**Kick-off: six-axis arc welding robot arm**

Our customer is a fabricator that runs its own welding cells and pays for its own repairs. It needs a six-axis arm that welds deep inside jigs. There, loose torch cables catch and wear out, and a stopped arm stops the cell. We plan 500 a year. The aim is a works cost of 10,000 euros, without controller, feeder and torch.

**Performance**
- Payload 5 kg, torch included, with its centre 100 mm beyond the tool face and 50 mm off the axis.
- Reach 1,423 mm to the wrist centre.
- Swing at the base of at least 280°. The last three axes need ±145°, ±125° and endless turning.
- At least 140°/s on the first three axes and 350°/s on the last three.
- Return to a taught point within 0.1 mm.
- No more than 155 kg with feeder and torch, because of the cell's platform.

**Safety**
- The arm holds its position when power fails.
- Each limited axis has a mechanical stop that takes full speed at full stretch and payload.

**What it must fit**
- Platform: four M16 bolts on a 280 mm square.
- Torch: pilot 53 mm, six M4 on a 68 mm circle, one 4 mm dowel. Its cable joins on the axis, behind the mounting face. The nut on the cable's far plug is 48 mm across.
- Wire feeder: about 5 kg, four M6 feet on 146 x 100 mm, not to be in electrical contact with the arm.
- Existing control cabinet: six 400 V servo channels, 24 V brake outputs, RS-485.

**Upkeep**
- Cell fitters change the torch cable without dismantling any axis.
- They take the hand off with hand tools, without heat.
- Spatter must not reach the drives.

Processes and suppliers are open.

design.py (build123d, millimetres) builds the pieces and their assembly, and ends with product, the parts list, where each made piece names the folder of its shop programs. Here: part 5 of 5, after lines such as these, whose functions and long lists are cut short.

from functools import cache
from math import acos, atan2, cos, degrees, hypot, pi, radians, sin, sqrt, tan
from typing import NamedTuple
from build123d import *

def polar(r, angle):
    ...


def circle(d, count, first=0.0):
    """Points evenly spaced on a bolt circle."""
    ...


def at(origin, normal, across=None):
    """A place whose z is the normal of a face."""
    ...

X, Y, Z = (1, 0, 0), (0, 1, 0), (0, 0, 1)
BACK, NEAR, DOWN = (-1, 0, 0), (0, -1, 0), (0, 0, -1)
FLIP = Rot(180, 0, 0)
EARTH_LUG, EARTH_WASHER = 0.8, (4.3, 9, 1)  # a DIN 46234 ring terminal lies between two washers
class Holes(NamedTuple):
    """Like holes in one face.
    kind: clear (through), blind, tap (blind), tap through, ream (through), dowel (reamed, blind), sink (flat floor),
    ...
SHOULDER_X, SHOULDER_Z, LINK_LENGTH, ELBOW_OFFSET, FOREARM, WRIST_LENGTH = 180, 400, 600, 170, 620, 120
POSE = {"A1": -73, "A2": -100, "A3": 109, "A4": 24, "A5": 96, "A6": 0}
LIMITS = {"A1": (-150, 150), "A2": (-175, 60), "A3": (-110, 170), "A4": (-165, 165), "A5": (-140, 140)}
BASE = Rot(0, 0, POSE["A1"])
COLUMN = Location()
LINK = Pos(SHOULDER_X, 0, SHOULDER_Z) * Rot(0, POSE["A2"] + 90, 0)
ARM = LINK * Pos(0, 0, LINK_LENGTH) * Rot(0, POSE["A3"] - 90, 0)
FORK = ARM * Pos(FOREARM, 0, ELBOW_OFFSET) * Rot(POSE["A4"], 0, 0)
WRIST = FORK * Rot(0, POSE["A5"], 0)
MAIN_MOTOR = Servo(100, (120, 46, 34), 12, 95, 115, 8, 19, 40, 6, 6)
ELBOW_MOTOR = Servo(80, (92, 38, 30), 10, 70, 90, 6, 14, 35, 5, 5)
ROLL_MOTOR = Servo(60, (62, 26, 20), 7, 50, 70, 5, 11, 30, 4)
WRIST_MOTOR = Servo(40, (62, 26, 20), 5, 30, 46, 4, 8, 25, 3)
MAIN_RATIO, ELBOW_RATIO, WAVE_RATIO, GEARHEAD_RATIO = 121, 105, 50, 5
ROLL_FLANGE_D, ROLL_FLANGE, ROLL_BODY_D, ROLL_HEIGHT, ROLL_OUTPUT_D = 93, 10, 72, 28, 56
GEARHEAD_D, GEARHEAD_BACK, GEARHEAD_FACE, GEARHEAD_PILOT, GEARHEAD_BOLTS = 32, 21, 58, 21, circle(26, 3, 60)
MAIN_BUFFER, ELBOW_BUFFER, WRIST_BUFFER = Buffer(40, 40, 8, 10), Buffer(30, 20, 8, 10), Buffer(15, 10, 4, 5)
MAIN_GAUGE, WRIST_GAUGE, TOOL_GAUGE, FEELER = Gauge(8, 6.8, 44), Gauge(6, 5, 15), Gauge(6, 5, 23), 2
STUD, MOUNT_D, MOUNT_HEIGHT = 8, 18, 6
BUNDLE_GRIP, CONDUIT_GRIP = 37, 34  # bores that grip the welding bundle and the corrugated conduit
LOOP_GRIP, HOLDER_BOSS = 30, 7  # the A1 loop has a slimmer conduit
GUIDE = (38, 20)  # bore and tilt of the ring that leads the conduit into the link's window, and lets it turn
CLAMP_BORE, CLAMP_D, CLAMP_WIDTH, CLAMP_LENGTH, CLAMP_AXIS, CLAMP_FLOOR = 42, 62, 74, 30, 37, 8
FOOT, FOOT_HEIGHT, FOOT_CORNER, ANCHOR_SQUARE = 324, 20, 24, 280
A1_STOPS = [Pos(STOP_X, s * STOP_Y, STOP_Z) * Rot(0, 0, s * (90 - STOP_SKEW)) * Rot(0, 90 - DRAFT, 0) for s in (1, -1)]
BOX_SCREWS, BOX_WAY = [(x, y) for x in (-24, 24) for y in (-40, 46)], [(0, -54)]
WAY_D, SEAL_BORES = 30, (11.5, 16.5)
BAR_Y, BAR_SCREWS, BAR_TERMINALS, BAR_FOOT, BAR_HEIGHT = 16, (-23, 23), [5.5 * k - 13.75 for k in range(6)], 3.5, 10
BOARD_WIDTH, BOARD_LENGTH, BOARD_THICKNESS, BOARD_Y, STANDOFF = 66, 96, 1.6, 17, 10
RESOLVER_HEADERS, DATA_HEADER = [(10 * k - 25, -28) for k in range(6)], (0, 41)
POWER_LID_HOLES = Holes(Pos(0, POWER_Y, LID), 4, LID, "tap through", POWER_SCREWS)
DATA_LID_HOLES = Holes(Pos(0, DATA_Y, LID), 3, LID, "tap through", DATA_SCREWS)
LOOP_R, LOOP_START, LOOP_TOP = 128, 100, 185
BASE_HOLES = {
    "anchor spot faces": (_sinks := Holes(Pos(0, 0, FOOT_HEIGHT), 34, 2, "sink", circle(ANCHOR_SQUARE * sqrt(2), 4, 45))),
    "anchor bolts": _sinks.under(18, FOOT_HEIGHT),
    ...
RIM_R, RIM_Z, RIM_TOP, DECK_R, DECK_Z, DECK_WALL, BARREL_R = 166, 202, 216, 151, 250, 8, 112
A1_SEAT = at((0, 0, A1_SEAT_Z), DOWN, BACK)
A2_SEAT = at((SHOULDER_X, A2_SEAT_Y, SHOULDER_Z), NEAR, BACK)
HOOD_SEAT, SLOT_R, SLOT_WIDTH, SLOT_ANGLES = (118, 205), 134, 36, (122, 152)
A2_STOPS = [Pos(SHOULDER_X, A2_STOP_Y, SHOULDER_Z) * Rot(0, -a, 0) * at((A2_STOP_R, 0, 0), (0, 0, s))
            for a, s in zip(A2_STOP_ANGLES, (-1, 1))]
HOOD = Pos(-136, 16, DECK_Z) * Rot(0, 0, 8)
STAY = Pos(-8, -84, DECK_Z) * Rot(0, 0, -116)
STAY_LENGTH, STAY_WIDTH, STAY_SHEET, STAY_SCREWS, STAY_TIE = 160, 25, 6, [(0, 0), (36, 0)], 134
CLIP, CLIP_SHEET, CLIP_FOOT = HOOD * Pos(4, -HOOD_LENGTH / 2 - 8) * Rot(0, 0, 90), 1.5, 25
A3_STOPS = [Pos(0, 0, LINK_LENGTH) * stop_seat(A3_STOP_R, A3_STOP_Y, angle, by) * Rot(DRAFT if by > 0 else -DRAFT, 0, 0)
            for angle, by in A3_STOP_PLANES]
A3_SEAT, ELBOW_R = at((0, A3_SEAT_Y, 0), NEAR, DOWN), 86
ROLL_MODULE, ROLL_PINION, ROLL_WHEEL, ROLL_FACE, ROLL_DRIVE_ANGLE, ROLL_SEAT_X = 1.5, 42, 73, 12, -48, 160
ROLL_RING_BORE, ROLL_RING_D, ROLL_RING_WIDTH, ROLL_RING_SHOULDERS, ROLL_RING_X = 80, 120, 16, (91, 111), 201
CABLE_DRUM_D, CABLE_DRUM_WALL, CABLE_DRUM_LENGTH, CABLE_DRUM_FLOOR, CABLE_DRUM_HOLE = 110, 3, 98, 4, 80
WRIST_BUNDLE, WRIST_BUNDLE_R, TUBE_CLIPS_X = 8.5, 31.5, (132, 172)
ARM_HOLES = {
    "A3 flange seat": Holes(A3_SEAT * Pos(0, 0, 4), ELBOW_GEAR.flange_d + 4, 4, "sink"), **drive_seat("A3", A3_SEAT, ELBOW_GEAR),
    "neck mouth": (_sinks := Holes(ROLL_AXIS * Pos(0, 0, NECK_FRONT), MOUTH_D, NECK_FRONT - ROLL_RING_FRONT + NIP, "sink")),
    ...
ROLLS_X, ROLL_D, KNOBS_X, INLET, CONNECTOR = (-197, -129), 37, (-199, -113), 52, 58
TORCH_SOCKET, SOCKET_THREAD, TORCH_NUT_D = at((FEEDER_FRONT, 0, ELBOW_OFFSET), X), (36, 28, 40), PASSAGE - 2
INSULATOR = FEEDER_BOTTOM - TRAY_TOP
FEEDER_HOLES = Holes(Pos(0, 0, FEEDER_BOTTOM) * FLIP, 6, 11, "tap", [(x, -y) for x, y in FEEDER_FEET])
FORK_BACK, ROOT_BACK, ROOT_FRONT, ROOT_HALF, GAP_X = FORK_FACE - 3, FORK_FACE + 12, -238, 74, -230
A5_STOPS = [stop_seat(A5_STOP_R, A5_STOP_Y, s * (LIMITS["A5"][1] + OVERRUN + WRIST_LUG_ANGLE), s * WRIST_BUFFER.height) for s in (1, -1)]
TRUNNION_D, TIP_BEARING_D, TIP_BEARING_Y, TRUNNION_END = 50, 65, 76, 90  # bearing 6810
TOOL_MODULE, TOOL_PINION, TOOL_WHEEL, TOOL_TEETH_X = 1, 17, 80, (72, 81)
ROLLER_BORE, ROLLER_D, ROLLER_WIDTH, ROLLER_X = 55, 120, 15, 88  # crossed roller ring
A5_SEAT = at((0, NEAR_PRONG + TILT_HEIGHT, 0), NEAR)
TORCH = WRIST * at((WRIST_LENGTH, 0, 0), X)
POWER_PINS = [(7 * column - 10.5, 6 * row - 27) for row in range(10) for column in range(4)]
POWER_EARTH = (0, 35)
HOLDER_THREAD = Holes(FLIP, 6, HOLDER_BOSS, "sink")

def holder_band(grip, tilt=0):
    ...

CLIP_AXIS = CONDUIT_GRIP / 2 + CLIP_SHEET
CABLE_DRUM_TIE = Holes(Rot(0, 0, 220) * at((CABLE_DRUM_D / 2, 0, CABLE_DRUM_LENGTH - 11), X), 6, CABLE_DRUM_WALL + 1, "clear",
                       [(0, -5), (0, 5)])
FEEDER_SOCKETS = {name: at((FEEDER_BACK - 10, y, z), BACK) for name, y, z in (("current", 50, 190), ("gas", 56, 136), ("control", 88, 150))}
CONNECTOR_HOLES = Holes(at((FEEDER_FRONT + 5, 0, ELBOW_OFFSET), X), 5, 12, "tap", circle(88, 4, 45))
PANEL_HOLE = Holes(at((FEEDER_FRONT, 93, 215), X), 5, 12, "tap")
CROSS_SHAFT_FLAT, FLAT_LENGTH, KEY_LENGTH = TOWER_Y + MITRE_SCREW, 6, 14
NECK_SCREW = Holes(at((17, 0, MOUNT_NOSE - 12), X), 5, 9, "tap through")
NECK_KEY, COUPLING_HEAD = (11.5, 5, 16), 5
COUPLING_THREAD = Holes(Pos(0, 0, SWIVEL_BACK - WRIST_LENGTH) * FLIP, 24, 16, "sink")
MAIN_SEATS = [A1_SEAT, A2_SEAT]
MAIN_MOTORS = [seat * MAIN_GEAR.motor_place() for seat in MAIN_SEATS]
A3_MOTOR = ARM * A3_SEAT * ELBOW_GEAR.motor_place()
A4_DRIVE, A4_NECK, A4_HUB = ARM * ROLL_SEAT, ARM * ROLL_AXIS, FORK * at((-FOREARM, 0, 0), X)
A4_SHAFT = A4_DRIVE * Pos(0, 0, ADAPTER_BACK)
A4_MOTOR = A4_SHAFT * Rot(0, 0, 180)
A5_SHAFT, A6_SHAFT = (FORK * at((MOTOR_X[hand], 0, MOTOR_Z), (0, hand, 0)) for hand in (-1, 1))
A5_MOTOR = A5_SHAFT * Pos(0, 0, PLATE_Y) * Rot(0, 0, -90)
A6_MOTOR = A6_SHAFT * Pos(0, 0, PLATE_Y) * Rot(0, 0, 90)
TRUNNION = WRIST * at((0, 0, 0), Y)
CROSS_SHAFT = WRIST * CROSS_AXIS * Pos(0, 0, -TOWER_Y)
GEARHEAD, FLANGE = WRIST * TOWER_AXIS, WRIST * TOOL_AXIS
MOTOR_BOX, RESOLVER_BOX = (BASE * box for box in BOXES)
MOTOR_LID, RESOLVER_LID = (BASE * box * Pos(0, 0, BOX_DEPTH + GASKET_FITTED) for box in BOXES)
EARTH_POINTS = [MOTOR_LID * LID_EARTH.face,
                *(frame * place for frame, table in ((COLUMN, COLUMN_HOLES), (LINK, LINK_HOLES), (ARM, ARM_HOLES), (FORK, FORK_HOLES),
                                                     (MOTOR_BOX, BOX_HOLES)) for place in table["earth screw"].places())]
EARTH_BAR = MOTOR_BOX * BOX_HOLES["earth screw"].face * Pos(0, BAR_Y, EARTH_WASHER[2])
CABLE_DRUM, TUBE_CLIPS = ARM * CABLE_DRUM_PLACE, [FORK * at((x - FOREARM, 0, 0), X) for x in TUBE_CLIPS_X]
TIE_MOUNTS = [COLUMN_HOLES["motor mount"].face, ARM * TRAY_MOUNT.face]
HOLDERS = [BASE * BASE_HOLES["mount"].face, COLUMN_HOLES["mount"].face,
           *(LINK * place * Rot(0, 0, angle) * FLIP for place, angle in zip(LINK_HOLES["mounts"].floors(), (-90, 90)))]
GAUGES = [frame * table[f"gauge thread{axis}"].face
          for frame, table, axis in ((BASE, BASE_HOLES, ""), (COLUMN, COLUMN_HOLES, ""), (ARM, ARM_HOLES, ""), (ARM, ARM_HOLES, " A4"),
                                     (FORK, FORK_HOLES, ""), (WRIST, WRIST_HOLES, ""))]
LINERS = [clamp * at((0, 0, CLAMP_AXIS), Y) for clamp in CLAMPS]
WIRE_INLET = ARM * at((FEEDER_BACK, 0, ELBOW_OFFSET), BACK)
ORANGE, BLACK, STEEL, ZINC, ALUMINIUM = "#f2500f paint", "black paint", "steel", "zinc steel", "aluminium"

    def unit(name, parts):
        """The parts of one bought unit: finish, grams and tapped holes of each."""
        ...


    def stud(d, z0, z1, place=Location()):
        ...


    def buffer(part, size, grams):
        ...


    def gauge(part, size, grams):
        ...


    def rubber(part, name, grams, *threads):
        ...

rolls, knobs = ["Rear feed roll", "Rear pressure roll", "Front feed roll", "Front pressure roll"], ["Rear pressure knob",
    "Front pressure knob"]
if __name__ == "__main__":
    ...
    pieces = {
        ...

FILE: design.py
        **rubber("A4 shaft seal", "radial shaft seal 80 x 95 x 8 NBR", 24),
        **unit("bonded seal washer 6.7 x 10 x 1, steel and NBR", {"Main seal washer": (ZINC, 0.3)}),
        **unit("bonded seal washer 5.7 x 9 x 1, steel and NBR", {"A3 seal washer": (ZINC, 0.2)}),
        "A4 buffer": {"bought": "polyurethane buffer block 11 x 26 x 8, 92 Shore A", "material": "TPU", "finish": "black rubber", "grams": 3},
        **buffer("Buffer", MAIN_BUFFER, 85), **buffer("A3 buffer", ELBOW_BUFFER, 32), **buffer("A5 buffer", WRIST_BUFFER, 4),
        **gauge("Main gauge cartridge", MAIN_GAUGE, 18), **gauge("Wrist gauge cartridge", WRIST_GAUGE, 6),
        **gauge("A6 gauge cartridge", TOOL_GAUGE, 7),
        **rubber("Tube grommet", "grommet for a 62 hole", 5), **rubber("Entry grommet", "split cable seal for a 36 hole", 11),
        **rubber("Motor box seal", f"split cable seal {SEAL_BORES[0]} for a {WAY_D} hole", 14),
        **rubber("Resolver box seal", f"split cable seal {SEAL_BORES[1]} for a {WAY_D} hole", 11),
        **rubber("Bundle liner", f"slit clamp insert {BUNDLE_GRIP} x {CLAMP_BORE}", 16),
        **rubber("Conduit liner", f"slit clamp insert {CONDUIT_GRIP} x {CLAMP_BORE}", 23),
        **unit(f"hinged steel conduit clamp {CONDUIT_GRIP} with M6 boss", {"Conduit holder": (ZINC, 25, HOLDER_THREAD)}),
        **unit(f"hinged, nylon-lined conduit guide ring {GUIDE[0]} with M6 boss", {"Conduit guide": ("black plastic", 25, HOLDER_THREAD)}),
        **unit(f"hinged steel conduit clamp {LOOP_GRIP} with M6 boss", {"Loop holder": (ZINC, 23, HOLDER_THREAD)}),
        **unit(f"rubber-lined steel P-clip DIN 3016, {CONDUIT_GRIP}", {"Conduit clip": (ZINC, 20)}),
        **unit("tinned brass earth bar, six screw terminals", {"Earth bar": ("nickel", 32)}),
        **unit("copper-aluminium contact washer M4", {"Earth contact washer": ("copper", 0.2)}),
        **unit("conical spring washer DIN 6796 M4, pressed flat", {"Earth lock washer": (ZINC, 0.4)}),
        **unit("hardened washer ISO 7092 M12", {"A2 washer": (ORANGE, 3)}), **unit("hardened washer ISO 7092 M10", {"A3 washer": (ORANGE, 2)}),
        **unit("hardened dowel pin ISO 8734 8 m6 x 35", {"A4 stop pin": (STEEL, 14)}),
        **unit("pull dowel DIN 7979 5 x 16", {"A5 dowel": (STEEL, 2)}),
        **unit(f"parallel key DIN 6885 A 3 x 3 x {KEY_LENGTH}", {"Pulley key": (STEEL, 1)}),
        "Snap ring": {"bought": "circlip SW 55 for a shaft", "material": "spring steel", "finish": "blackened steel", "grams": 4,
                      "flexible": True},
        **unit("torch cable central plug 500 A with hand nut",
               {"Torch cable plug": ("black plastic", 120, stud(*SOCKET_THREAD) | {"male": False})}),
        **unit("torch cable union screw 500 A", {"Torch cable coupling": ("brass", 70, stud(COUPLING_THREAD.d, 0, 2 - COUPLING_THREAD.depth))}),
        **unit("nylon brush strip on a clip profile", {"Brush strip": ("black plastic", 45)}),
        **{part: unit(f"strapped spatter jacket for a motor of frame {size.frame}, silicone-coated glass cloth",
                      {part: ("black rubber", grams)})[part] | {"flexible": True}
           for part, size, grams in (("Main motor jacket", MAIN_MOTOR, 130), ("A3 motor jacket", ELBOW_MOTOR, 85))},
        **unit("plastic-coated spring steel cable clip for a 54 tube", {"Tube clip": (ZINC, 11)}),
        **unit("screw-in cable tie mount M6", {"Tie mount": ("black plastic", 4, stud(6, 0, -STUD))}),
        **unit("hexagon standoff M3 x 10", {"Standoff": ("brass", 2, stud(3, 0, -5), Holes(Pos(0, 0, STANDOFF), 3, 7))}),
        **unit("heavy-duty panel socket size 16B, 40 crimp contacts 500 V 16 A and earth", {"Motor socket": ("grey paint", 210)}),
        **unit("M23 signal panel socket, square flange", {"Data socket": ("nickel", 45)}),
        **unit("lifting eye bolt DIN 580 M10", {"Lifting eye": (ZINC, 110, stud(10, 0, -17))}),
        **unit("sealing screw plug M10", {"Oil plug": (ORANGE, 12, stud(10, 0, -9))}),
        **unit(f"standoff insulator 25 x {INSULATOR}, M6",
               {"Insulator": ("black plastic", 26, stud(6, INSULATOR, INSULATOR + STUD), Holes(FLIP, 6, 11))}),
        **unit("four-roll robot feeder for welding, 42 V 100 W",
               {"Feeder case": ("black plastic", 3400, FEEDER_HOLES, CONNECTOR_HOLES, PANEL_HOLE, stud(*SOCKET_THREAD, TORCH_SOCKET)),
                "Feeder lid": ("clear", 120), "Feeder drive plate": (ALUMINIUM, 700), **dict.fromkeys(rolls, ("#c4182c paint", 110)),
                **dict.fromkeys(knobs, ("#c4182c plastic", 25)), "Wire inlet": ("brass", 90)}),
        **unit("MIG robot torch 500 A with endless rotary coupling",
               {"Torch mount": ("dark grey paint", 750, NECK_SCREW), "Torch swivel": ("black plastic", 300, COUPLING_THREAD)}),
        **unit("MIG torch neck 22 degrees, with gas nozzle and contact tip", {"Torch neck": ("#a89f84 paint", 550)}),
    }
    for name in ("Main case screw", "A3 case screw", "A3 carrier screw", "Main carrier screw", "Brow screw"):
        pieces[name]["finish"] = ORANGE
    for name in ("Base cover screw", "Stay screw", "Holder screw", "Clamp screw", "Side cover screw", "Rear cover screw",
                 "Connector screw", "Belt cover screw", "Clip screw", "Earth screw"):
        pieces[name]["finish"] = ZINC
    for name in ("Motor pulley", "A5 pulley", "A6 pulley"):
        pieces[name]["set"] = True
    pieces["Anchor washer"]["finish"] = "blackened steel"
    pieces["Anchor bolt"] = {"bought": "socket head screw M16", "finish": "blackened steel", "grams": 75, "hosted": True,
                             "threads": [stud(16, 0, -FOOT_HEIGHT - 1)]}
    pieces["Access plug"] = {"bought": "blanking plug for a 10 hole", "material": "rubber EPDM", "finish": "#f2500f plastic", "grams": 0.4}

    # ------------------------------------------------------------ bodies, joints and drives

    def copies(name, last, first=1):
        return [f"{name}-{k}" for k in range(first, last + 1)]

    def ones(*names):
        return [f"{name}-1" for name in names]

    def motor_case(name, k=1):
        return [f"{name} {part}-{k}" for part in ("stator", "brake", "resolver")]

    def motor(name, k=1):
        return [*motor_case(name, k), f"{name} rotor-{k}"]

    def bearing(k):
        return [f"Shaft bearing inner ring-{k}", f"Shaft bearing outer ring-{k}"]

    def earth(k):
        return [f"Earth {part}-{k}" for part in ("contact washer", "lock washer", "screw")]

    feeder = ones("Feeder case", "Feeder lid", "Feeder drive plate", "Wire inlet", *rolls, *knobs)
    bodies = {
        "base": ["Base-1"],
        "column": [*ones("Column", "Lifting eye", "Cable hood", "Conduit stay"), *copies("Main reducer case", 2), *copies("Main O-ring", 2),
                   *copies("Main shaft seal", 2), *copies("Main case screw", 32),
                   *motor_case("Main motor"), *motor_case("Main motor", 2), *copies("Main motor screw", 8), *copies("Oil plug", 2),
                   *copies("Main motor jacket", 2),
                   *copies("Hood screw", 2), *copies("Stay screw", 2),
                   "Loop holder-2", "Holder stud-2", *ones("Conduit clip", "Clip screw", "Tie mount"), *copies("Buffer", 4, 3), "Oil plug-4",
                   *earth(2), "Main gauge cartridge-2"],
        "link arm": ["Link arm-1", "Main reducer carrier-2", "A3 reducer carrier-1", *copies("Main carrier screw", 16, 9),
                     *copies("A3 carrier screw", 6), *copies("A3 buffer", 2), *copies("A2 washer", 8), *copies("A3 washer", 6),
                     *copies("Bundle liner", 2), *ones("Conduit holder", "Conduit guide"),
                     *copies("Holder screw", 2), *copies("Clamp saddle", 2), *copies("Clamp cap", 2),
                     *copies("Saddle screw", 4), *copies("Clamp screw", 4),
                     *copies("Clamp washer", 4), *copies("Clamp washer", 10, 7), *earth(3)],
        "arm": [*ones("Arm housing", "A3 reducer case", "A3 O-ring", "A3 shaft seal", "A4 reducer case", "A4 motor adapter", "Cable drum",
                      "Arm side cover", "Arm rear cover", "Tube grommet", "Entry grommet",
                      "Outrigger", "Feeder bracket", "Side gasket", "Rear gasket"), *copies("A3 case screw", 16), *motor_case("A3 motor"),
                *copies("A3 motor screw", 4), "A3 motor jacket-1", *copies("A4 case screw", 8), *copies("A4 cap screw", 12), "Oil plug-5",
                *ones("A4 shaft seal", "A4 bearing outer ring", "A4 bearing cap", "A4 stop pin", "Brow screw"),
                *ones("Conduit liner", "Wrist gauge cartridge", "Torch cable plug"),
                *motor_case("A4 motor"), *copies("A4 motor screw", 4), *copies("Drum screw", 3), *copies("Side cover screw", 9),
                *copies("Rear cover screw", 6), *copies("Outrigger screw", 2),
                "Clamp saddle-3", "Clamp cap-3", *copies("Saddle bolt", 2), *copies("Saddle nut", 2), *copies("Clamp washer", 6, 5),
                *copies("Clamp washer", 12, 11), *copies("Clamp screw", 6, 5), *copies("Bracket screw", 4), *copies("Insulator", 4),
                *copies("Insulator screw", 4),
                "Tie mount-2", "Oil plug-3", "Main gauge cartridge-3", *earth(4), *feeder, *copies("Connector screw", 5)],
        "fork": [*copies("Tube clip", 2), *ones("Fork", "Guide tube", "A5 belt", "A6 belt", "A5 belt cover",
                       "A6 belt cover", "A5 reducer output", "Tip bearing outer ring", "Pulley bearing outer ring"),
                 *ones("A4 gear", "A4 bearing inner ring", "A4 hub", "A4 stop ring"), *copies("A4 hub screw", 8), *copies("A4 buffer", 4),
                 *earth(5), *copies("A5 buffer", 2), "Wrist gauge cartridge-2",
                 *copies("Fork screw", 8), *copies("Access plug", 8), *copies("Motor plate", 2), *copies("Plate screw", 8),
                 *motor_case("Wrist motor"), *motor_case("Wrist motor", 2),
                 *copies("Wrist motor screw", 8), *copies("Cover gasket", 2), *copies("Belt cover screw", 17),
                 *copies("A5 output screw", 6), *copies("A5 dowel", 2)],
        "wrist": [*ones("Wrist body", "A5 reducer case", "Trunnion", "Tip bearing inner ring", "Gearhead case", "Tower cap",
                        "A6 shaft seal", "A6 bearing outer ring", "Torch swivel", "Swivel stay", "A6 gauge cartridge"),
                  "Torch cable coupling-1", "Pinion bearing-1", *copies("Gearhead screw", 3),
                  *copies("A5 case screw", 8), *copies("Trunnion screw", 4), *copies("Shaft bearing outer ring", 2),
                  *copies("A6 bearing screw", 8), *copies("Swivel stay screw", 2)],
        "flange": [*ones("Tool flange", "Ring gear", "A6 bearing inner ring", "Tool dowel", "Torch mount", "Torch neck", "Neck set screw"),
                   *copies("Flange screw", 6), *copies("Torch screw", 6), *ones("Scissor gear", "Snap ring"), *copies("Scissor spring", 3)],
        **{f"A{k} rotor": [f"Main {part}-{k}" for part in ("motor rotor", "reducer input", "input screw", "seal washer")] for k in (1, 2)},
        "A3 rotor": ones("A3 motor rotor", "A3 reducer input", "A3 input screw", "A3 seal washer"),
        "A4 pinion": [*ones("A4 reducer output", "A4 pinion"), *copies("A4 pinion screw", 8)],
        "A4 rotor": ones("A4 motor rotor", "A4 wave generator", "A4 set screw"),
        "A5 input": [*ones("A5 wave generator", "A5 pulley", "Large belt flange", "Pulley bearing inner ring"), *copies("A5 pulley screw", 4)],
        "A5 rotor": ones("Wrist motor rotor", "Motor pulley", "Small belt flange", "Pulley set screw"),
        "A6 pinion": ones("Pinion shaft", "Gearhead carrier"), "A6 sun": ones("Gearhead sun", "Mitre gear", "Mitre set screw"),
        "A6 cross shaft": [*ones("Cross shaft", "A6 pulley", "Pulley key"), "Mitre gear-2", "Mitre set screw-2", "Pulley set screw-3",
                           "Large belt flange-2", *copies("Shaft bearing inner ring", 2)],
        "A6 rotor": ["Wrist motor rotor-2", "Motor pulley-2", "Small belt flange-2", "Pulley set screw-2"]}

    def point(frame, *xyz):
        return (frame * Pos(*xyz)).position

    def way(frame, direction=Z):
        return (point(frame, *direction) - frame.position).normalized()

    def hinge(name, on, place, moves=None):
        travel = {"range": [limit - POSE[name] for limit in LIMITS[name]]} if name in LIMITS else {}
        return {"name": name, "type": "hinge", "on": on, "moves": moves or name, "at": place.position, "axis": way(place), **travel}

    joints = [
        hinge("A1", "base", A1_SEAT, "column"), hinge("A2", "column", A2_SEAT * FLIP, "link arm"),
        hinge("A3", "link arm", ARM * A3_SEAT * FLIP, "arm"),
        hinge("A4", "arm", A4_NECK * Pos(0, 0, ROLL_RING_X), "fork"), hinge("A5", "fork", TRUNNION, "wrist"),
        hinge("A6", "wrist", FLANGE * Pos(0, 0, ROLLER_X), "flange"),
        hinge("A1 rotor", "column", MAIN_MOTORS[0]), hinge("A2 rotor", "column", MAIN_MOTORS[1]), hinge("A3 rotor", "arm", A3_MOTOR),
        hinge("A4 pinion", "arm", A4_DRIVE * Pos(0, 0, ROLL_HEIGHT)), hinge("A4 rotor", "arm", A4_SHAFT),
        hinge("A5 input", "fork", FORK * A5_SEAT), hinge("A5 rotor", "fork", A5_MOTOR),
        hinge("A6 pinion", "wrist", GEARHEAD * Pos(0, 0, GEARHEAD_FACE)), hinge("A6 sun", "wrist", GEARHEAD * Pos(0, 0, GEARHEAD_BACK)),
        hinge("A6 cross shaft", "wrist", TRUNNION * Pos(0, 0, TIP_BEARING_Y)),
        hinge("A6 rotor", "fork", A6_MOTOR)]

    def geared(follows, drive, ratio, follower, driver, **more):
        return {"follows": follows, "drive": drive, "ratio": ratio, "between": [follower, driver], **more}

    couples = [
        geared("A1 rotor", "A1", -MAIN_RATIO, "Main reducer input-1", "Main reducer carrier-1", unit=True),
        geared("A2 rotor", "A2", -MAIN_RATIO, "Main reducer input-2", "Main reducer carrier-2", unit=True),
        geared("A3 rotor", "A3", ELBOW_RATIO, "A3 reducer input-1", "A3 reducer carrier-1", unit=True),
        geared("A4 pinion", "A4", -ROLL_WHEEL / ROLL_PINION, "A4 pinion-1", "A4 gear-1"),
        geared("A4 rotor", "A4 pinion", -WAVE_RATIO, "A4 wave generator-1", "A4 reducer output-1", unit=True),
        geared("A5 input", "A5", WAVE_RATIO + 1, "A5 wave generator-1", "A5 reducer case-1", unit=True),
        {"follows": "A5 rotor", "drive": "A5 input", "between": ["Motor pulley-1", "A5 pulley-1"], "belt": "A5 belt-1"},
        geared("A6 pinion", "A6", -TOOL_WHEEL / TOOL_PINION, "Pinion shaft-1", "Ring gear-1"),
        geared("A6 sun", "A6 pinion", GEARHEAD_RATIO, "Gearhead sun-1", "Gearhead carrier-1", unit=True),
        geared("A6 cross shaft", "A6 sun", -1, "Mitre gear-2", "Mitre gear-1"),
        {"follows": "A6 rotor", "drive": "A6 cross shaft", "between": ["Motor pulley-2", "A6 pulley-1"], "belt": "A6 belt-1"}]

    def drive(joint, name, k, rated, peak, speed, **more):
        return {"joint": joint, "by": [f"{name} stator-{k}", f"{name} rotor-{k}"], "rated": rated, "peak": peak, "speed": speed,
                "brake": True, **more}

    drives = [drive("A1", "Main motor", 1, 600, 1500, 142), drive("A2", "Main motor", 2, 600, 1500, 142),
              drive("A3", "A3 motor", 1, 215, 550, 170), drive("A4", "A4 motor", 1, 48, 120, 390),
              drive("A5", "Wrist motor", 1, 21, 44, 390), drive("A6", "Wrist motor", 2, 10, 20, 858, **{"with": "A5"})]

    joins = [
        ["Brush strip-1", "Base cover-1", "clamp"], ["Guide tube-1", "Fork-1", "glue"],
        *([clip, "Guide tube-1", "clamp"] for clip in copies("Tube clip", 2)),
        ["Tool dowel-1", "Tool flange-1", "press"], ["Entry grommet-1", "Arm housing-1", "snap"],
        *([block, "A4 hub-1", "glue"] for block in copies("A4 buffer", 4)),  # each by one end, so that it bulges freely
        ["Pinion bearing-1", "Wrist body-1", "press"], ["Tower cap-1", "Wrist body-1", "press"],
        ["Motor box seal-1", "Junction box-1", "press"], ["Resolver box seal-1", "Junction box-2", "press"],
        *([seal, "Column-1", "press"] for seal in copies("Main shaft seal", 2)), ["A3 shaft seal-1", "Arm housing-1", "press"],
        ["A4 shaft seal-1", "Arm housing-1", "press"], ["A4 stop pin-1", "Arm housing-1", "press"], ["A6 shaft seal-1", "Wrist body-1", "press"],
        *([part, "Fork-1", "press"] for part in (*copies("Access plug", 8), *copies("A5 dowel", 2))),
        *([f"Motor pulley-{k}", f"Small belt flange-{k}", "stake"] for k in (1, 2)),
        ["A5 pulley-1", "Large belt flange-1", "stake"], ["A6 pulley-1", "Large belt flange-2", "stake"],
        # The outer rings of these two float in the fork, and come out with trunnion and pulley.
        ["Tip bearing inner ring-1", "Trunnion-1", "press"], ["Pulley bearing inner ring-1", "A5 pulley-1", "press"],
        # medium-strength retaining compound, only within the gearhead and trunnion groups, which are pulled apart cold on the bench
        ["Pinion shaft-1", "Gearhead carrier-1", "glue"],
        ["Mitre gear-1", "Gearhead sun-1", "glue"], ["Mitre gear-2", "Cross shaft-1", "glue"],
        *([ring, "Cross shaft-1", "glue"] for ring in copies("Shaft bearing inner ring", 2)),
        *([ring, "Trunnion-1", "glue"] for ring in copies("Shaft bearing outer ring", 2))]

    # ------------------------------------------------------------ order of assembly

    def put(what, frame=None, direction=Z, travel=60):
        return {"put": [what] if isinstance(what, str) else what,
                **({"from": way(frame, direction), "travel": travel} if frame is not None else {})}

    def led(what, frame, *moves):
        return {"put": [what], "path": [point(frame, *move) - frame.position for move in moves]}

    def laid(what, how):
        return {"put": [what], "in_place": how}

    def group(name, *steps):
        return {"group": name, "steps": list(steps)}

    def reducer(name, k=1):
        return [f"{name} reducer {part}-{k}" for part in ("case", "carrier")]

    def geared_motor(axis, name, k, seat):
        return group(f"{axis} motor", put(motor(f"{name} motor", k)), put(f"{name} reducer input-{k}", seat),
                     put(f"{name} seal washer-{k}", seat), put(f"{name} input screw-{k}", seat, Z, 100))

    def bonded(k, travel=20):
        return [put(part, EARTH_POINTS[k - 1], Z, travel) for part in earth(k)]

    def holder(k):
        return [put(f"{part}-{k}", HOLDERS[k - 1], Z, 8) for part in ("Holder stud", "Loop holder")]

    order = [
        put("Base-1"), *holder(1), *(put(f"Buffer-{k}", BASE * stop, Z, 20) for k, stop in enumerate(A1_STOPS, 1)),
        put(copies("Roof plate", 2), BASE), put(copies("Roof screw", 4), BASE),
        # The base cover is sprung open and taken off sideways while the harness is laid or changed
        put("Base cover-1", BASE, Z, 220), put("Brush strip-1", BASE),
        *(put(f"Base cover screw-{k}", BASE * BASE_HOLES[f"cover screw {k}"].face, Z, 20) for k in range(1, 6)),
        *(geared_motor(f"A{k}", "Main", k, seat) for k, seat in enumerate(MAIN_SEATS, 1)),
        group("column", put("Column-1"), *holder(2), put(ones("Tie mount", "Conduit clip"), COLUMN), put("Clip screw-1", COLUMN),
              *(put(f"Buffer-{k}", stop, Z, 12) for k, stop in enumerate(A2_STOPS, 3)),
              *(step for k, seat in enumerate(MAIN_SEATS, 1) for step in (
                  put(f"Main shaft seal-{k}", seat, DOWN), put(f"Main O-ring-{k}", seat, Z, 100), put(reducer("Main", k), seat, Z, 170),
                  put(copies("Main case screw", 16 * k, 16 * k - 15), seat, Z, 120),
                  put(f"@A{k} motor", seat, DOWN, 400), put(copies("Main motor screw", 4 * k, 4 * k - 3), seat, DOWN, 280))),
              put("Oil plug-4", COLUMN, Y, 20), put(["Lifting eye-1", *copies("Oil plug", 2)], COLUMN, Z, 30)),
        # The base stands on an open stand, so that the key reaches up into its pedestal.
        put("@column", COLUMN, Z, 120), put(copies("Main carrier screw", 8), BASE, DOWN, 150),
        put("Conduit stay-1", COLUMN), put(copies("Stay screw", 2), COLUMN),

        # The conduit's holder and guide go in by the link's two openings, and are screwed from outside.
        group("link arm", put("Link arm-1"), led("Conduit holder-1", LINK, (0, 8, 0), (0, 0, -90), (0, -90, 0)),
              led("Conduit guide-1", LINK, (0, 3, 0), (-4, 0, 52), (0, -90, 0)),
              *(put(f"A3 buffer-{k}", LINK * stop, Z, 20) for k, stop in enumerate(A3_STOPS, 1)),
              put([*copies("Clamp saddle", 2), *copies("Holder screw", 2)], LINK, NEAR),
              put(copies("Clamp washer", 4), LINK, NEAR), put(copies("Saddle screw", 4), LINK, NEAR)),
        put("@link arm", LINK, NEAR), put(copies("A2 washer", 8), LINK, NEAR, 150), put(copies("Main carrier screw", 16, 9), LINK, NEAR, 150),
        group("A4 hub", put("A4 gear-1"), put(ones("A4 bearing inner ring", "A4 bearing outer ring"), ARM, X), put("A4 hub-1", ARM, X),
              put(copies("A4 hub screw", 8), ARM, X)),
        group("A4 reducer", put(ones("A4 reducer case", "A4 reducer output")), put("A4 pinion-1", ARM, X),
              put(copies("A4 pinion screw", 8), ARM, X), put("A4 motor adapter-1", ARM, BACK)),
        group("A4 motor", put(motor("A4 motor")), put("A4 wave generator-1", ARM, X), put("A4 set screw-1", A4_SHAFT, X)),
        geared_motor("A3", "A3", 1, ARM * A3_SEAT),
        group("arm", put("Arm housing-1"), put("A3 shaft seal-1", ARM, Y, 110), put("A3 O-ring-1", ARM, NEAR),
              put(reducer("A3"), ARM, NEAR, 130), put(copies("A3 case screw", 16), ARM, NEAR),
              put("@A3 motor", ARM, Y, 210), put(copies("A3 motor screw", 4), ARM, Y, 190), put("Oil plug-3", ARM, DOWN),
              put(ones("A4 shaft seal", "A4 stop pin"), ARM, X), put("@A4 hub", ARM, X), put("A4 bearing cap-1", ARM, X),
              put([*copies("A4 cap screw", 12), "Oil plug-5"], ARM, X), put("A4 stop ring-1", ARM, X), put(copies("A4 buffer", 4), ARM, X),
              put("@A4 reducer", ARM, BACK, 200), put(copies("A4 case screw", 8), ARM, BACK, 160),
              put("@A4 motor", ARM, BACK, 160), put(copies("A4 motor screw", 4), ARM, BACK, 130),
              put("Cable drum-1", ARM, BACK, 120), put(copies("Drum screw", 3), ARM, BACK, 120), put("Brow screw-1", ARM, Z, 20),
              put("Entry grommet-1", ARM, X, 20), put("Outrigger-1", ARM, DOWN), put(copies("Outrigger screw", 2), ARM, DOWN),
              put("Clamp saddle-3", ARM, DOWN), put(copies("Clamp washer", 6, 5), ARM, DOWN), put(copies("Saddle bolt", 2), ARM, DOWN),
              put(copies("Saddle nut", 2), ARM, Z, 15)),
        put("@arm", ARM, Y), put(copies("A3 washer", 6), LINK, NEAR, 110), put(copies("A3 carrier screw", 6), LINK, NEAR, 110),
        group("fork", put("Fork-1"), put("Guide tube-1", FORK, BACK, 170), put(copies("Tube clip", 2), FORK, BACK, 170),
              *bonded(5, 180),
              *(put(f"A5 buffer-{k}", FORK * stop, Z, 50) for k, stop in enumerate(A5_STOPS, 1))),
        put("@fork", FORK, X, 230), put(copies("Fork screw", 8), FORK, X, 180), put(copies("Access plug", 8), FORK, X),
        group("gearhead", put(ones("Gearhead case", "Gearhead carrier", "Gearhead sun")), put("Pinion shaft-1", WRIST, X),
              put("Mitre gear-1", WRIST, BACK), put("Mitre set screw-1", GEARHEAD, X)),
        group("ring gear", put("Ring gear-1"), put(copies("Scissor spring", 3), WRIST, BACK), put("Scissor gear-1", WRIST, BACK),
              put("Snap ring-1", WRIST, BACK)),
        group("flange", put(ones("A6 bearing outer ring", "A6 bearing inner ring")), put("@ring gear", WRIST, BACK),
              put("Tool flange-1", WRIST, X), put([*copies("Flange screw", 6), "Tool dowel-1"], WRIST, X)),
        group("wrist", put("Wrist body-1"), put(ones("A6 shaft seal", "Pinion bearing"), WRIST, X), put("@gearhead", WRIST, BACK, 130),
              put(copies("Gearhead screw", 3), WRIST, X), put("@flange", WRIST, X),
              put(copies("A6 bearing screw", 8), WRIST, X),
              put(ones("A5 reducer case", "A5 reducer output", "A5 wave generator"), WRIST, NEAR),
              put(copies("A5 case screw", 8), WRIST, NEAR)),
        put("@wrist", FORK, X, 150), put([*copies("A5 dowel", 2), *copies("A5 output screw", 6)], FORK, NEAR),
        group("trunnion", put("Trunnion-1"), put(ones("Tip bearing inner ring", "Tip bearing outer ring"), FORK, NEAR),
              put(bearing(1), FORK, NEAR), put(bearing(2), FORK, Y), put("Cross shaft-1", FORK, Y),
              put("Mitre gear-2", FORK, NEAR), put("Mitre set screw-2", CROSS_SHAFT, X)),
        put("@trunnion", FORK, Y), put(copies("Trunnion screw", 4), FORK, Y), put("Tower cap-1", WRIST, BACK),
        group("A6 pulley", put("A6 pulley-1"), put("Large belt flange-2", FORK, Y)),
        put("Pulley key-1", CROSS_SHAFT, X, 10), put("@A6 pulley", FORK, Y), put("Pulley set screw-3", CROSS_SHAFT, X, 20),
        group("A5 pulley", put("A5 pulley-1"), put("Large belt flange-1", FORK, NEAR),
              put(ones("Pulley bearing inner ring", "Pulley bearing outer ring"), FORK, Y)),
        put("@A5 pulley", FORK, NEAR), put(copies("A5 pulley screw", 4), FORK, NEAR),
        *(group(f"motor pulley {k}", put(f"Motor pulley-{k}"), put(f"Small belt flange-{k}", shaft, DOWN))
          for k, shaft in enumerate((A5_SHAFT, A6_SHAFT), 1)),
        group("A5 motor", put("Motor plate-1"), put(motor("Wrist motor"), FORK, Y), put(copies("Wrist motor screw", 4), FORK, Y, 130),
              put("@motor pulley 1", FORK, NEAR), put("Pulley set screw-1", FORK, X)),
        group("A6 motor", put("Motor plate-2"), put(motor("Wrist motor", 2), FORK, NEAR),
              put(copies("Wrist motor screw", 8, 5), FORK, NEAR, 130), put("@motor pulley 2", FORK, Y), put("Pulley set screw-2", FORK, X)),
        # Each belt is slipped over the flanges with its motor slid 7 forward; then the plate's screws go in, and it is tensioned.
        put("@A5 motor", FORK, NEAR, 140), laid("A5 belt-1", "wound"), put(copies("Plate screw", 4), FORK, NEAR),
        put("@A6 motor", FORK, Y, 180), laid("A6 belt-1", "wound"), put(copies("Plate screw", 8, 5), FORK, Y),
        put(copies("Junction box", 2), BASE, BACK), put([*copies("Box screw", 8), *copies("Standoff", 4)], BASE, BACK, 100),
        put([*copies("Earth contact washer", 7, 6), *ones("Motor box seal", "Resolver box seal")], BASE, BACK, 100),
        *(put(part, BASE, BACK, 100) for part in ("Earth bar-1", copies("Earth lock washer", 7, 6), copies("Earth screw", 7, 6))),
        put("Conduit liner-1", ARM, DOWN),
        put("Resolver board-1", BASE, BACK, 100), put(copies("Board screw", 4), BASE, BACK, 100),
        *bonded(2), *bonded(3), *bonded(4),
        put("Clamp cap-3", ARM, DOWN), put(copies("Clamp washer", 12, 11), ARM, DOWN), put(copies("Clamp screw", 6, 5), ARM, DOWN),
        *(laid(jacket, "opened") for jacket in (*copies("Main motor jacket", 2), "A3 motor jacket-1")),
        put("Cable hood-1", COLUMN), put(copies("Hood screw", 2), COLUMN, Z, 90),
        group("motor lid", put("Motor box lid-1"), put("Motor socket-1", BASE, BACK), put(copies("Motor socket screw", 4), BASE, BACK),
              *bonded(1)),
        group("resolver lid", put("Resolver box lid-1"), put("Data socket-1", BASE, BACK), put(copies("Data socket screw", 4), BASE, BACK)),
        put(copies("Box gasket", 2), BASE, BACK), put("@motor lid", BASE, BACK), put("@resolver lid", BASE, BACK),
        put(copies("Lid screw", 8), BASE, BACK),
        put("Cover gasket-1", FORK, NEAR), put("A5 belt cover-1", FORK, NEAR),
        put(copies("Belt cover screw", 8), FORK, NEAR),
        put("Cover gasket-2", FORK, Y), put("A6 belt cover-1", FORK, Y), put(copies("Belt cover screw", 17, 9), FORK, Y),
        put("Side gasket-1", ARM, NEAR, 20), put("Arm side cover-1", ARM, NEAR, 20), put(copies("Side cover screw", 9), ARM, NEAR, 20),
        put("Rear gasket-1", ARM, BACK), put("Arm rear cover-1", ARM, BACK), laid("Tube grommet-1", "opened"),
        put(copies("Rear cover screw", 6), ARM, BACK),
        *(led(f"Anchor {name}-{k}", BASE, (0, 0, 50), (x, y, 0)) for k, (x, y) in enumerate(BASE_HOLES["anchor bolts"].points, 1)
          for name in ("washer", "bolt")),
        group("feeder", put(feeder), put(copies("Connector screw", 5), ARM, X, 80), put(copies("Insulator", 4), ARM, DOWN)),
        led("Feeder bracket-1", ARM, (0, 0, 10), (-120, 0, 0)), put(copies("Bracket screw", 4), ARM), put("@feeder", ARM, Z, 150),
        put(copies("Insulator screw", 4), ARM, DOWN, 30), put("Tie mount-2", ARM, NEAR, 20),
        put(ones("Torch mount", "Torch swivel"), WRIST, X, 90), put(copies("Torch screw", 6), WRIST, X, 130), put("Torch neck-1", WRIST, X),
        put("Neck set screw-1", TORCH, X, 120),
        put("Swivel stay-1", WRIST, BACK, 20), put(copies("Swivel stay screw", 2), WRIST, BACK),
        *(put(name, place, Z, 46) for name, place in zip([*copies("Main gauge cartridge", 3), *copies("Wrist gauge cartridge", 2),
                                                          "A6 gauge cartridge-1"], GAUGES)),
        # The torch cable comes with both its ends; the plug is pushed back through the guide tube from the fork's gap.
        put("Torch cable plug-1", ARM, X, 420), put("Torch cable coupling-1", WRIST, BACK), put(copies("Bundle liner", 2), LINK, NEAR),
        put(copies("Clamp cap", 2), LINK, NEAR), put(copies("Clamp washer", 10, 7), LINK, NEAR), put(copies("Clamp screw", 4), LINK, NEAR)]

    # ------------------------------------------------------------ wiring
    # The controller stands in its own cabinet; its stop circuit takes away the drive current and the brakes' 24 V.
    # 400 V three-phase from six servo channels, by the motor socket: A1 and A2 4.2 A, A3 2 A, A4 1 A, A5 and A6 0.5 A, each with its earth.
    # Each channel is fused and limited in the cabinet; peaks are 2.5 times these currents.
    # The motor socket's leading earth contact feeds the earth bar in the base; lid, column, link arm, arm and fork have a wire each from it.
    # 24 V from six brake outputs, by the motor socket: A1 and A2 0.7 A, A3 0.5 A, A4 0.3 A, A5 and A6 0.25 A.
    # 24 V 0.4 A and RS-485, by the data socket, to J7 of the resolver board, which makes 15 V for the excitation, 5 V and 3.3 V.
    # Resolver and thermistor of A1 to A6: four twisted pairs in a screen and a 600 V jacket, from J1 to J6 right to the motor;
    # 4 V 0.04 A of excitation each. Pin 9 of every plug carries the screen's drain wire, which the board earths by its standoffs.
    # Welding current, gas, wire and the feeder's 42 V 2.4 A come from the welding set by the supply bundle, and go on in the torch cable.
    CONDUIT = "conduit 26"  # 35 across
    ratings = {"A1": (18, 4.2, 0.7), "A2": (18, 4.2, 0.7), "A3": (20, 2, 0.5), "A4": (22, 1, 0.3), "A5": (24, 0.5, 0.25),
               "A6": (24, 0.5, 0.25)}  # AWG, amps of motor and brake
    power_cores = {"U": "black", "V": "brown", "W": "grey", "PE": "green-yellow", "BRAKE+": "red", "BRAKE-": "blue"}
    resolver_cores = [("EXC{}", "red"), ("GND", "blue"), ("SIN{}_P", "white"), ("SIN{}_N", "brown"), ("COS{}_P", "green"),
                      ("COS{}_N", "yellow"), ("TEMP{}", "pink"), ("GND", "grey"), ("SCREEN", "black")]

    def via(frame, *points):
        return [point(frame, *p) for p in points]

    def hold(frame, xyz, along, **how):
        return {**how, "at": point(frame, *xyz), "along": way(frame, along)}

    def tied(k, d):
        return hold(TIE_MOUNTS[k - 1], (0, 0, MOUNT_HEIGHT + d / 2), X, tie=f"Tie mount-{k}")

    def held(k):
        name, grip = (f"Loop holder-{k}", LOOP_GRIP) if k < 3 else ("Conduit holder-1", CONDUIT_GRIP)
        return hold(HOLDERS[k - 1] * holder_band(grip), (0, 0, 0), X, by=name)

    def clamped(k, liner):
        return hold(LINERS[k - 1], (0, 0, 0), Z, by=liner, after=f"Clamp cap-{k}")

    def end(on, by, place, **more):
        return {**({"on": on} if on else {}), "by": by, "at": place.position, "out": way(place), "row": way(place, X), **more}

    def earthed(k, frame, out):
        return {"on": f"Earth screw-{k}", "by": "ring M4", "at": point(EARTH_POINTS[k - 1], 0, 0, EARTH_WASHER[2]),
                "out": way(frame, out), "row": way(EARTH_POINTS[k - 1])}

    def earth_wire(start, finish, size="AWG16 PTFE"):
        return ["PE", start, finish, f"{size} flex green-yellow"]

    def plugs(axis, name, k, place, servo, exit=None):
        power, signal = (place * socket for socket in servo.sockets())
        if exit:
            angled = {"exit": exit, "row": way(power).cross(Vector(exit)), "keyed": "by length"}
            return {f"{axis} power": end(f"{name} brake-{k}", "M23 6", power, **angled),
                    f"{axis} resolver": end(f"{name} resolver-{k}", "M17 9", signal, **angled)}
        return {f"{axis} power": end(f"{name} stator-{k}", "Micro-Fit 2x3", power, keyed="by colour"),
                f"{axis} resolver": end(f"{name} stator-{k}", "Micro-Fit 2x5", signal, keyed="by colour")}

    def run(cover, *stations):
        return {"via": list(stations), "cover": cover}

    def power_wires(axis, start, first, finish, last=0):
        gauge, amps, brake = ratings[axis]
        return [[f"{axis} {net}" if net != "PE" else net, f"{start}.{first + pin}", f"{finish}.{last + pin}",
                 f"AWG{gauge} PTFE flex 600 V {colour}", (amps, 0, brake)[(pin > 3) + (pin > 4)]]
                for pin, (net, colour) in enumerate(power_cores.items(), 1)]

    def resolver_cable(k, start, first, finish, last=0, size=(0.14, 5.4)):
        return {"kind": f"9x{size[0]} screened twisted-pair robot cable 600 V", "d": size[1], "from": start, "to": finish,
                "cores": [[net.format(k), str(first + pin), str(last + pin), colour, 0.04 if pin < 3 else 0.001]
                          for pin, (net, colour) in enumerate(resolver_cores, 1)]}

    # the loops that roll as A1 and A4 turn
    a1_turns = [(70, 33), (38, 34), (12, 60), (5, 108), (12, 154), (38, 182), *((angle, LOOP_TOP) for angle in (70, 105, 135))]
    a4_turns = [(46, 100), (45, 55), (44, 10), (44, -40), (48, -90), (66, -125), (90, -125), (104, -90), (106, -40), (108, 0)]
    a1_loop, a4_loop = [(*polar(LOOP_R + 4, a), z) for a, z in a1_turns], [(x, *polar(44, a)) for x, a in a4_turns]
    contacts = MOTOR_LID * POWER_LID_HOLES.face * Pos(0, 0, -8) * FLIP
    inline = {"wrist power": ("Micro-Fit 2x7", ARM * Pos(108, -66, 146)), "wrist signal": ("Micro-Fit 2x9", ARM * Pos(78, -66, 146))}
    main = {
        "name": "Main", "after": "Board screw-1",
        "ends": {"motor socket": end("Motor socket-1", "ferrule", contacts,
                                     pins={str(k): point(contacts, x, y, 0)
                                           for k, (x, y) in [*enumerate(POWER_PINS, 1), ("PE", POWER_EARTH)]}),
                 "earth bar": end("Earth bar-1", "ferrule", EARTH_BAR * Pos(0, 0, BAR_HEIGHT),
                                  pins={str(k): point(EARTH_BAR, x, 0, BAR_HEIGHT) for k, x in enumerate(BAR_TERMINALS, 1)}),
                 "lid earth": earthed(1, MOTOR_BOX, (0, -2, -1)), "column earth": earthed(2, COLUMN, (-2, 1, 1)),
                 "link earth": earthed(3, LINK, (1, -1, 2)), "arm earth": earthed(4, ARM, DOWN),
                 **{f"J{k}": {"board": "Resolver board-1", "ref": f"J{k}", "keyed": "numbered sleeves"} for k in range(1, 7)},
                 **plugs("A1", "Main motor", 1, MAIN_MOTORS[0], MAIN_MOTOR, X),
                 **plugs("A2", "Main motor", 2, MAIN_MOTORS[1], MAIN_MOTOR, BACK),
                 **plugs("A3", "A3 motor", 1, A3_MOTOR, ELBOW_MOTOR, way(ARM, DOWN)), **plugs("A4", "A4 motor", 1, A4_MOTOR, ROLL_MOTOR),
                 **{name: end(None, by, place * FLIP, mates=f"Wrist.{name}", body="arm") for name, (by, place) in inline.items()}},
        "holds": {"board": hold(RESOLVER_BOX, (*BOX_WAY[0], 4), Z, by="Resolver box seal-1"),
                  "box": hold(MOTOR_BOX, (*BOX_WAY[0], 4), Z, by="Motor box seal-1"),
                  "base": hold(BASE, (*polar(LOOP_R - 4, 135), 40), (1, 1, 0)),
                  "floor": held(1), "barrel": held(2), "slot": hold(COLUMN, (*polar(SLOT_R, 136), DECK_Z - 12), (-1, -1, 2)),
                  "deck": tied(1, 12), "hood": hold(CLIP, (0, 0, CLIP_AXIS), X, by="Conduit clip-1"), "link foot": held(3),
                  "elbow": clamped(3, "Conduit liner-1"), "arm": hold(ARM * ARM_HOLES["cable entry"].face, (0, 0, -4), Z, by="Entry grommet-1")},
        "runs": [*([f"J{k}", 116, *via(RESOLVER_BOX, (x, -32, 62)), "board"] for k, (x, _) in enumerate(RESOLVER_HEADERS, 1)),
                 ["motor socket", 125, *via(MOTOR_BOX, (0, -25, 50)), "box"], ["earth bar", 125, *via(MOTOR_BOX, (0, -12, 48)), "box"],
                 ["lid earth", 115, "box"],
                 run("sleeve", "board", 210, *via(BASE, (-126, -30, 44), (-122, 30, 36)), "base"),
                 run("sleeve", "box", 97, "base"), run("sleeve", "base", 81, "floor"),
                 run("conduit 23", "floor", 665, *via(BASE, *a1_loop), "barrel"),
                 run("sleeve", "barrel", 126, [*polar(SLOT_R, 118), 204], "slot"),
                 run("sleeve", "slot", 180, *via(HOOD, (6, 30, 34)), "hood"),
                 run("sleeve", "slot", 150, [-100, 100, 285], [-70, 122, 282], "deck"),
                 run("sleeve", "deck", 215, [55, 128, 320], "A1 power"), ["deck", 265, [65, 124, 340], "A1 resolver"],
                 run("sleeve", "deck", 210, "A2 power"), ["deck", 235, "A2 resolver"],
                 run(CONDUIT, "hood", 620, [-104, -115, 272], [-53, -178, 272], [30, -226, 272], [110, -236, 280], [170, -210, 345],
                     *via(LINK, (0, -178, 30)), "link foot"),
                 run(CONDUIT, "link foot", 980, *via(LINK, (4, -170, 250), (4, -164, 380)), (HOLDERS[3] * holder_band(*GUIDE)).position,
                     *via(LINK, (2, -215, 505), (35, -305, 600), (130, -315, 645)), *via(ARM, (190, -180, 36)), "elbow"),
                 run("sleeve", "elbow", 320, *via(ARM, (190, 0, 10), (140, 95, -60)), "A3 power"),
                 ["elbow", 355, *via(ARM, (194, 10, 14), (135, 130, -56)), "A3 resolver"],
                 run("sleeve", "elbow", 112, *via(ARM, (198, -55, 50), (182, -48, 76)), "arm"),
                 ["arm", 160, *via(ARM, (72, -20, 82)), "A4 power"], ["arm", 195, *via(ARM, (66, -20, 92)), "A4 resolver"],
                 ["arm", 97, *via(ARM, (98, -60, 104)), "wrist power"], ["arm", 99, "wrist signal"],
                 ["deck", 62, [0, 120, 272], "column earth"], ["link foot", 146, *via(LINK, (24, -140, 50)), "link earth"],
                 ["elbow", 115, *via(ARM, (190, -62, 52), (170, -70, 80)), "arm earth"]],
        "wires": [*(wire for k, axis in enumerate(("A1", "A2", "A3", "A4"))
                    for wire in power_wires(axis, "motor socket", 6 * k, f"{axis} power")),
                  *power_wires("A5", "motor socket", 24, "wrist power"), *power_wires("A6", "motor socket", 30, "wrist power", 6),
                  earth_wire("motor socket.PE", "earth bar.1", "2.5 mm2"),
                  *(earth_wire(f"earth bar.{pin}", f"{body} earth.1") for pin, body in enumerate(("lid", "column", "link", "arm"), 2)),
                  earth_wire("earth bar.6", "wrist power.13", "AWG20 PTFE")],
        "cables": [*(resolver_cable(k, f"J{k}", 0, f"A{k} resolver") for k in range(1, 5)),
                   *(resolver_cable(k, f"J{k}", 0, "wrist signal", 9 * (k - 5)) for k in (5, 6))]}

    data = {
        "name": "Data", "after": "Board screw-1",
        "ends": {"J7": {"board": "Resolver board-1", "ref": "J7"},
                 "data socket": end("Data socket-1", "solder", RESOLVER_LID * DATA_LID_HOLES.face * Pos(0, 0, -6) * FLIP, pitch=3)},
        "runs": [run("twisted", "J7", 110, *via(RESOLVER_BOX, (0, 20, 46)), "data socket")],
        "wires": [[net, f"J7.{pin}", f"data socket.{pin}", f"AWG24 flex {colour}", amps]
                  for pin, (net, colour, amps) in enumerate((("+24V", "red", 0.4), ("GND", "blue", 0.4), ("DATA_A", "white", 0.05),
                      ("DATA_B", "brown", 0.05)), 1)]}

    under_tube = [(-332, 28, -18), (-316, 0, -36), (-308, -34, -18), (-305, -48, 18), (-305, -30, 46)]
    wrist = {
        "name": "Wrist", "after": "Guide tube-1",
        "ends": {**{name: end(None, by, place, mates=f"Main.{name}", body="arm", after="Board screw-1", fitted_in_place=True)
                    for name, (by, place) in inline.items()},
                 **plugs("A5", "Wrist motor", 1, A5_MOTOR, WRIST_MOTOR), **plugs("A6", "Wrist motor", 2, A6_MOTOR, WRIST_MOTOR),
                 "fork earth": earthed(5, FORK, DOWN)},
        "holds": {"drum": hold(CABLE_DRUM * CABLE_DRUM_TIE.face, (0, 0, -CABLE_DRUM_WALL - WRIST_BUNDLE / 2 - 0.5), X, tie="Cable drum-1",
                               after="Fork screw-1"),
                  **{name: hold(place, (WRIST_BUNDLE_R, 0, 0), Z, by=clip, after=clip)
                     for name, place, clip in zip(("tube", "gear"), TUBE_CLIPS, copies("Tube clip", 2))},
                  "fork": hold(FORK, (ROOT_BACK + 14, WRIST_BUNDLE_R + 1, 0), X)},
        "runs": [*([name, length, *via(ARM, (50, -58, ELBOW_OFFSET + 6)), "drum"] for name, length in zip(inline, (105, 75))),
                 run("braid", "drum", 345, *via(ARM * Pos(0, 0, ELBOW_OFFSET), *a4_loop), "tube"),
                 run("braid", "tube", 40, "gear", 89, "fork"), ["fork", 70, "fork earth"],
                 *(run("twisted", "fork", 170, *via(FORK, (-326, 44, 10), (-306, 58, 36), (-318, 30, 52)), f"A5 {plug}")
                   for plug in ("power", "resolver")),
                 *(run("twisted", "fork", length, *via(FORK, *under_tube), f"A6 {plug}")
                   for plug, length in (("power", 235), ("resolver", 225)))],
        "wires": [*power_wires("A5", "wrist power", 0, "A5 power"), *power_wires("A6", "wrist power", 6, "A6 power"),
                  earth_wire("wrist power.13", "fork earth.1", "AWG20 PTFE")],
        "cables": [resolver_cable(k, "wrist signal", 9 * (k - 5), f"A{k} resolver", size=(0.05, 3.6)) for k in (5, 6)]}

    # The bundle is fixed to the platform 800 from A1, and lies from there in a loop with slack for all of A1
    # The ties that bind its loops down to the conduit's are left off
    supply = {
        "name": "Welding supply", "after": "Bundle liner-1",
        "ends": {"welding set": end(None, "open", at((-800, -100, 20), (1, -3, 0), Z)),
                 "current": end("Feeder case-1", "screw", ARM * FEEDER_SOCKETS["current"], amps=500, mm2=95),
                 "gas": end("Feeder case-1", "fitting", ARM * FEEDER_SOCKETS["gas"]),
                 "control": end("Feeder case-1", "M23 12", ARM * FEEDER_SOCKETS["control"]),
                 "wire": end("Wire inlet-1", "fitting", WIRE_INLET * Pos(0, 0, INLET))},
        "holds": {"stay": hold(STAY, (STAY_TIE, 0, STAY_SHEET + BUNDLE_GRIP / 2), Y, tie="Conduit stay-1"),
                  "lower clamp": clamped(1, "Bundle liner-1"), "upper clamp": clamped(2, "Bundle liner-2"), "tray": tied(2, BUNDLE_GRIP),
                  "fan": hold(ARM, (-425, 30, 140), (1, 0, 2))},
        "runs": [run("sleeve", "welding set", 1600, [-690, -400, 20], [-400, -560, 20], [-140, -460, 20], [-95, -300, 20],
                     [-135, -190, 150], [-125, -180, 235], "stay"),
                 run("sleeve", "stay", 520, [30, -265, 268], [120, -268, 275], [175, -255, 350], "lower clamp"),
                 run("sleeve", "lower clamp", 264, "upper clamp"),
                 run("sleeve", "upper clamp", 900, *via(LINK, (-20, -255, 510), (30, -290, 590)),
                     *via(ARM, (130, -290, 70), (185, -240, 105), (130, -180, 110), (6, -155, 98), (-110, -115, 48)), "tray"),
                 run("sleeve", "tray", 380, *via(ARM, (-310, -50, 90), (-420, 10, 75)), "fan"),
                 *(run("sleeve", "fan", length, name)
                   for name, length in (("current", 182), ("gas", 180), ("control", 126), ("wire", 138)))],
        "wires": [["WELD", "welding set.1", "current.1", "95 mm2 flex black"]],
        "cables": [{"kind": "black gas hose", "d": 11, "from": "welding set", "to": "gas"},
                   {"kind": "black roller wire liner hose", "d": 20, "from": "welding set", "to": "wire"},
                   {"kind": "feeder control robot cable", "d": 13, "from": "welding set", "to": "control", "amps": 2.4}]}

    def crimped(on, place):
        return end(on, "mould", place, pins={str(k): point(place, x, y, 0) for k, (x, y) in enumerate(circle(17, 9), 1)})

    torch = {
        "name": "Torch", "after": "Torch cable coupling-1",
        "ends": {"feeder": crimped("Torch cable plug-1", ARM * TORCH_SOCKET * Pos(0, 0, CONNECTOR)),
                 "torch": crimped("Torch cable coupling-1", TORCH * COUPLING_THREAD.places(COUPLING_HEAD)[0])},
        "runs": [run("spiral", "feeder", 671, *via(FORK, (-300, 0, 0), (-214, 0, 14), (-152, 0, 33), (-91, 0, 34), (-39, 0, 14)), "torch")],
        "wires": [["WELD", f"feeder.{k}", f"torch.{k}", "10 mm2 flex black"] for k in range(1, 10)],
        "cables": [{"kind": "black gas hose round the wire liner", "d": 7, "from": "feeder", "to": "torch"}]}

    harnesses = [main, data, wrist, supply, torch]

    product = {
        "name": "Six-axis hollow-wrist arc welding robot", "yearly": 500, "pieces": pieces, "bodies": bodies, "joins": joins,
        "joints": joints, "couples": couples, "drives": drives,
        "order": order, "harnesses": harnesses, "stands": False, "mounted": ["Base-1"], "part_of": "welding cell platform",
        "tools": [{"on": "Tool flange-1", "at": point(WRIST, WRIST_LENGTH, 0, 0), "payload_kg": 5}],
        "show": [{"move": {"A1": -40, "A2": 25, "A3": -15, "A4": -24, "A5": -25, "A6": 60}, "seconds": 1.2},
                 {"move": {"A1": -40, "A2": 48, "A3": -20, "A4": -60, "A5": -50, "A6": 120}, "seconds": 1},
                 {"move": {"A1": 25, "A2": 48, "A3": -20, "A4": 12, "A5": -50, "A6": -120}, "seconds": 2.4, "steady": True},
                 {"move": {"A1": 25, "A2": 5, "A3": -40, "A4": 110, "A5": -145, "A6": -240}, "seconds": 1.2},
                 {"move": dict.fromkeys(POSE, 0), "seconds": 1.2}],
        # 126 kg, and an estimated 11 kg of feeder, bracket, clamps and torch
        "spec": {"grams": 137000, "volts": 400, "mates": [["Tool flange-1", "PCD 68"], ["Base-1", f"holes {ANCHOR_SQUARE}"]]}}
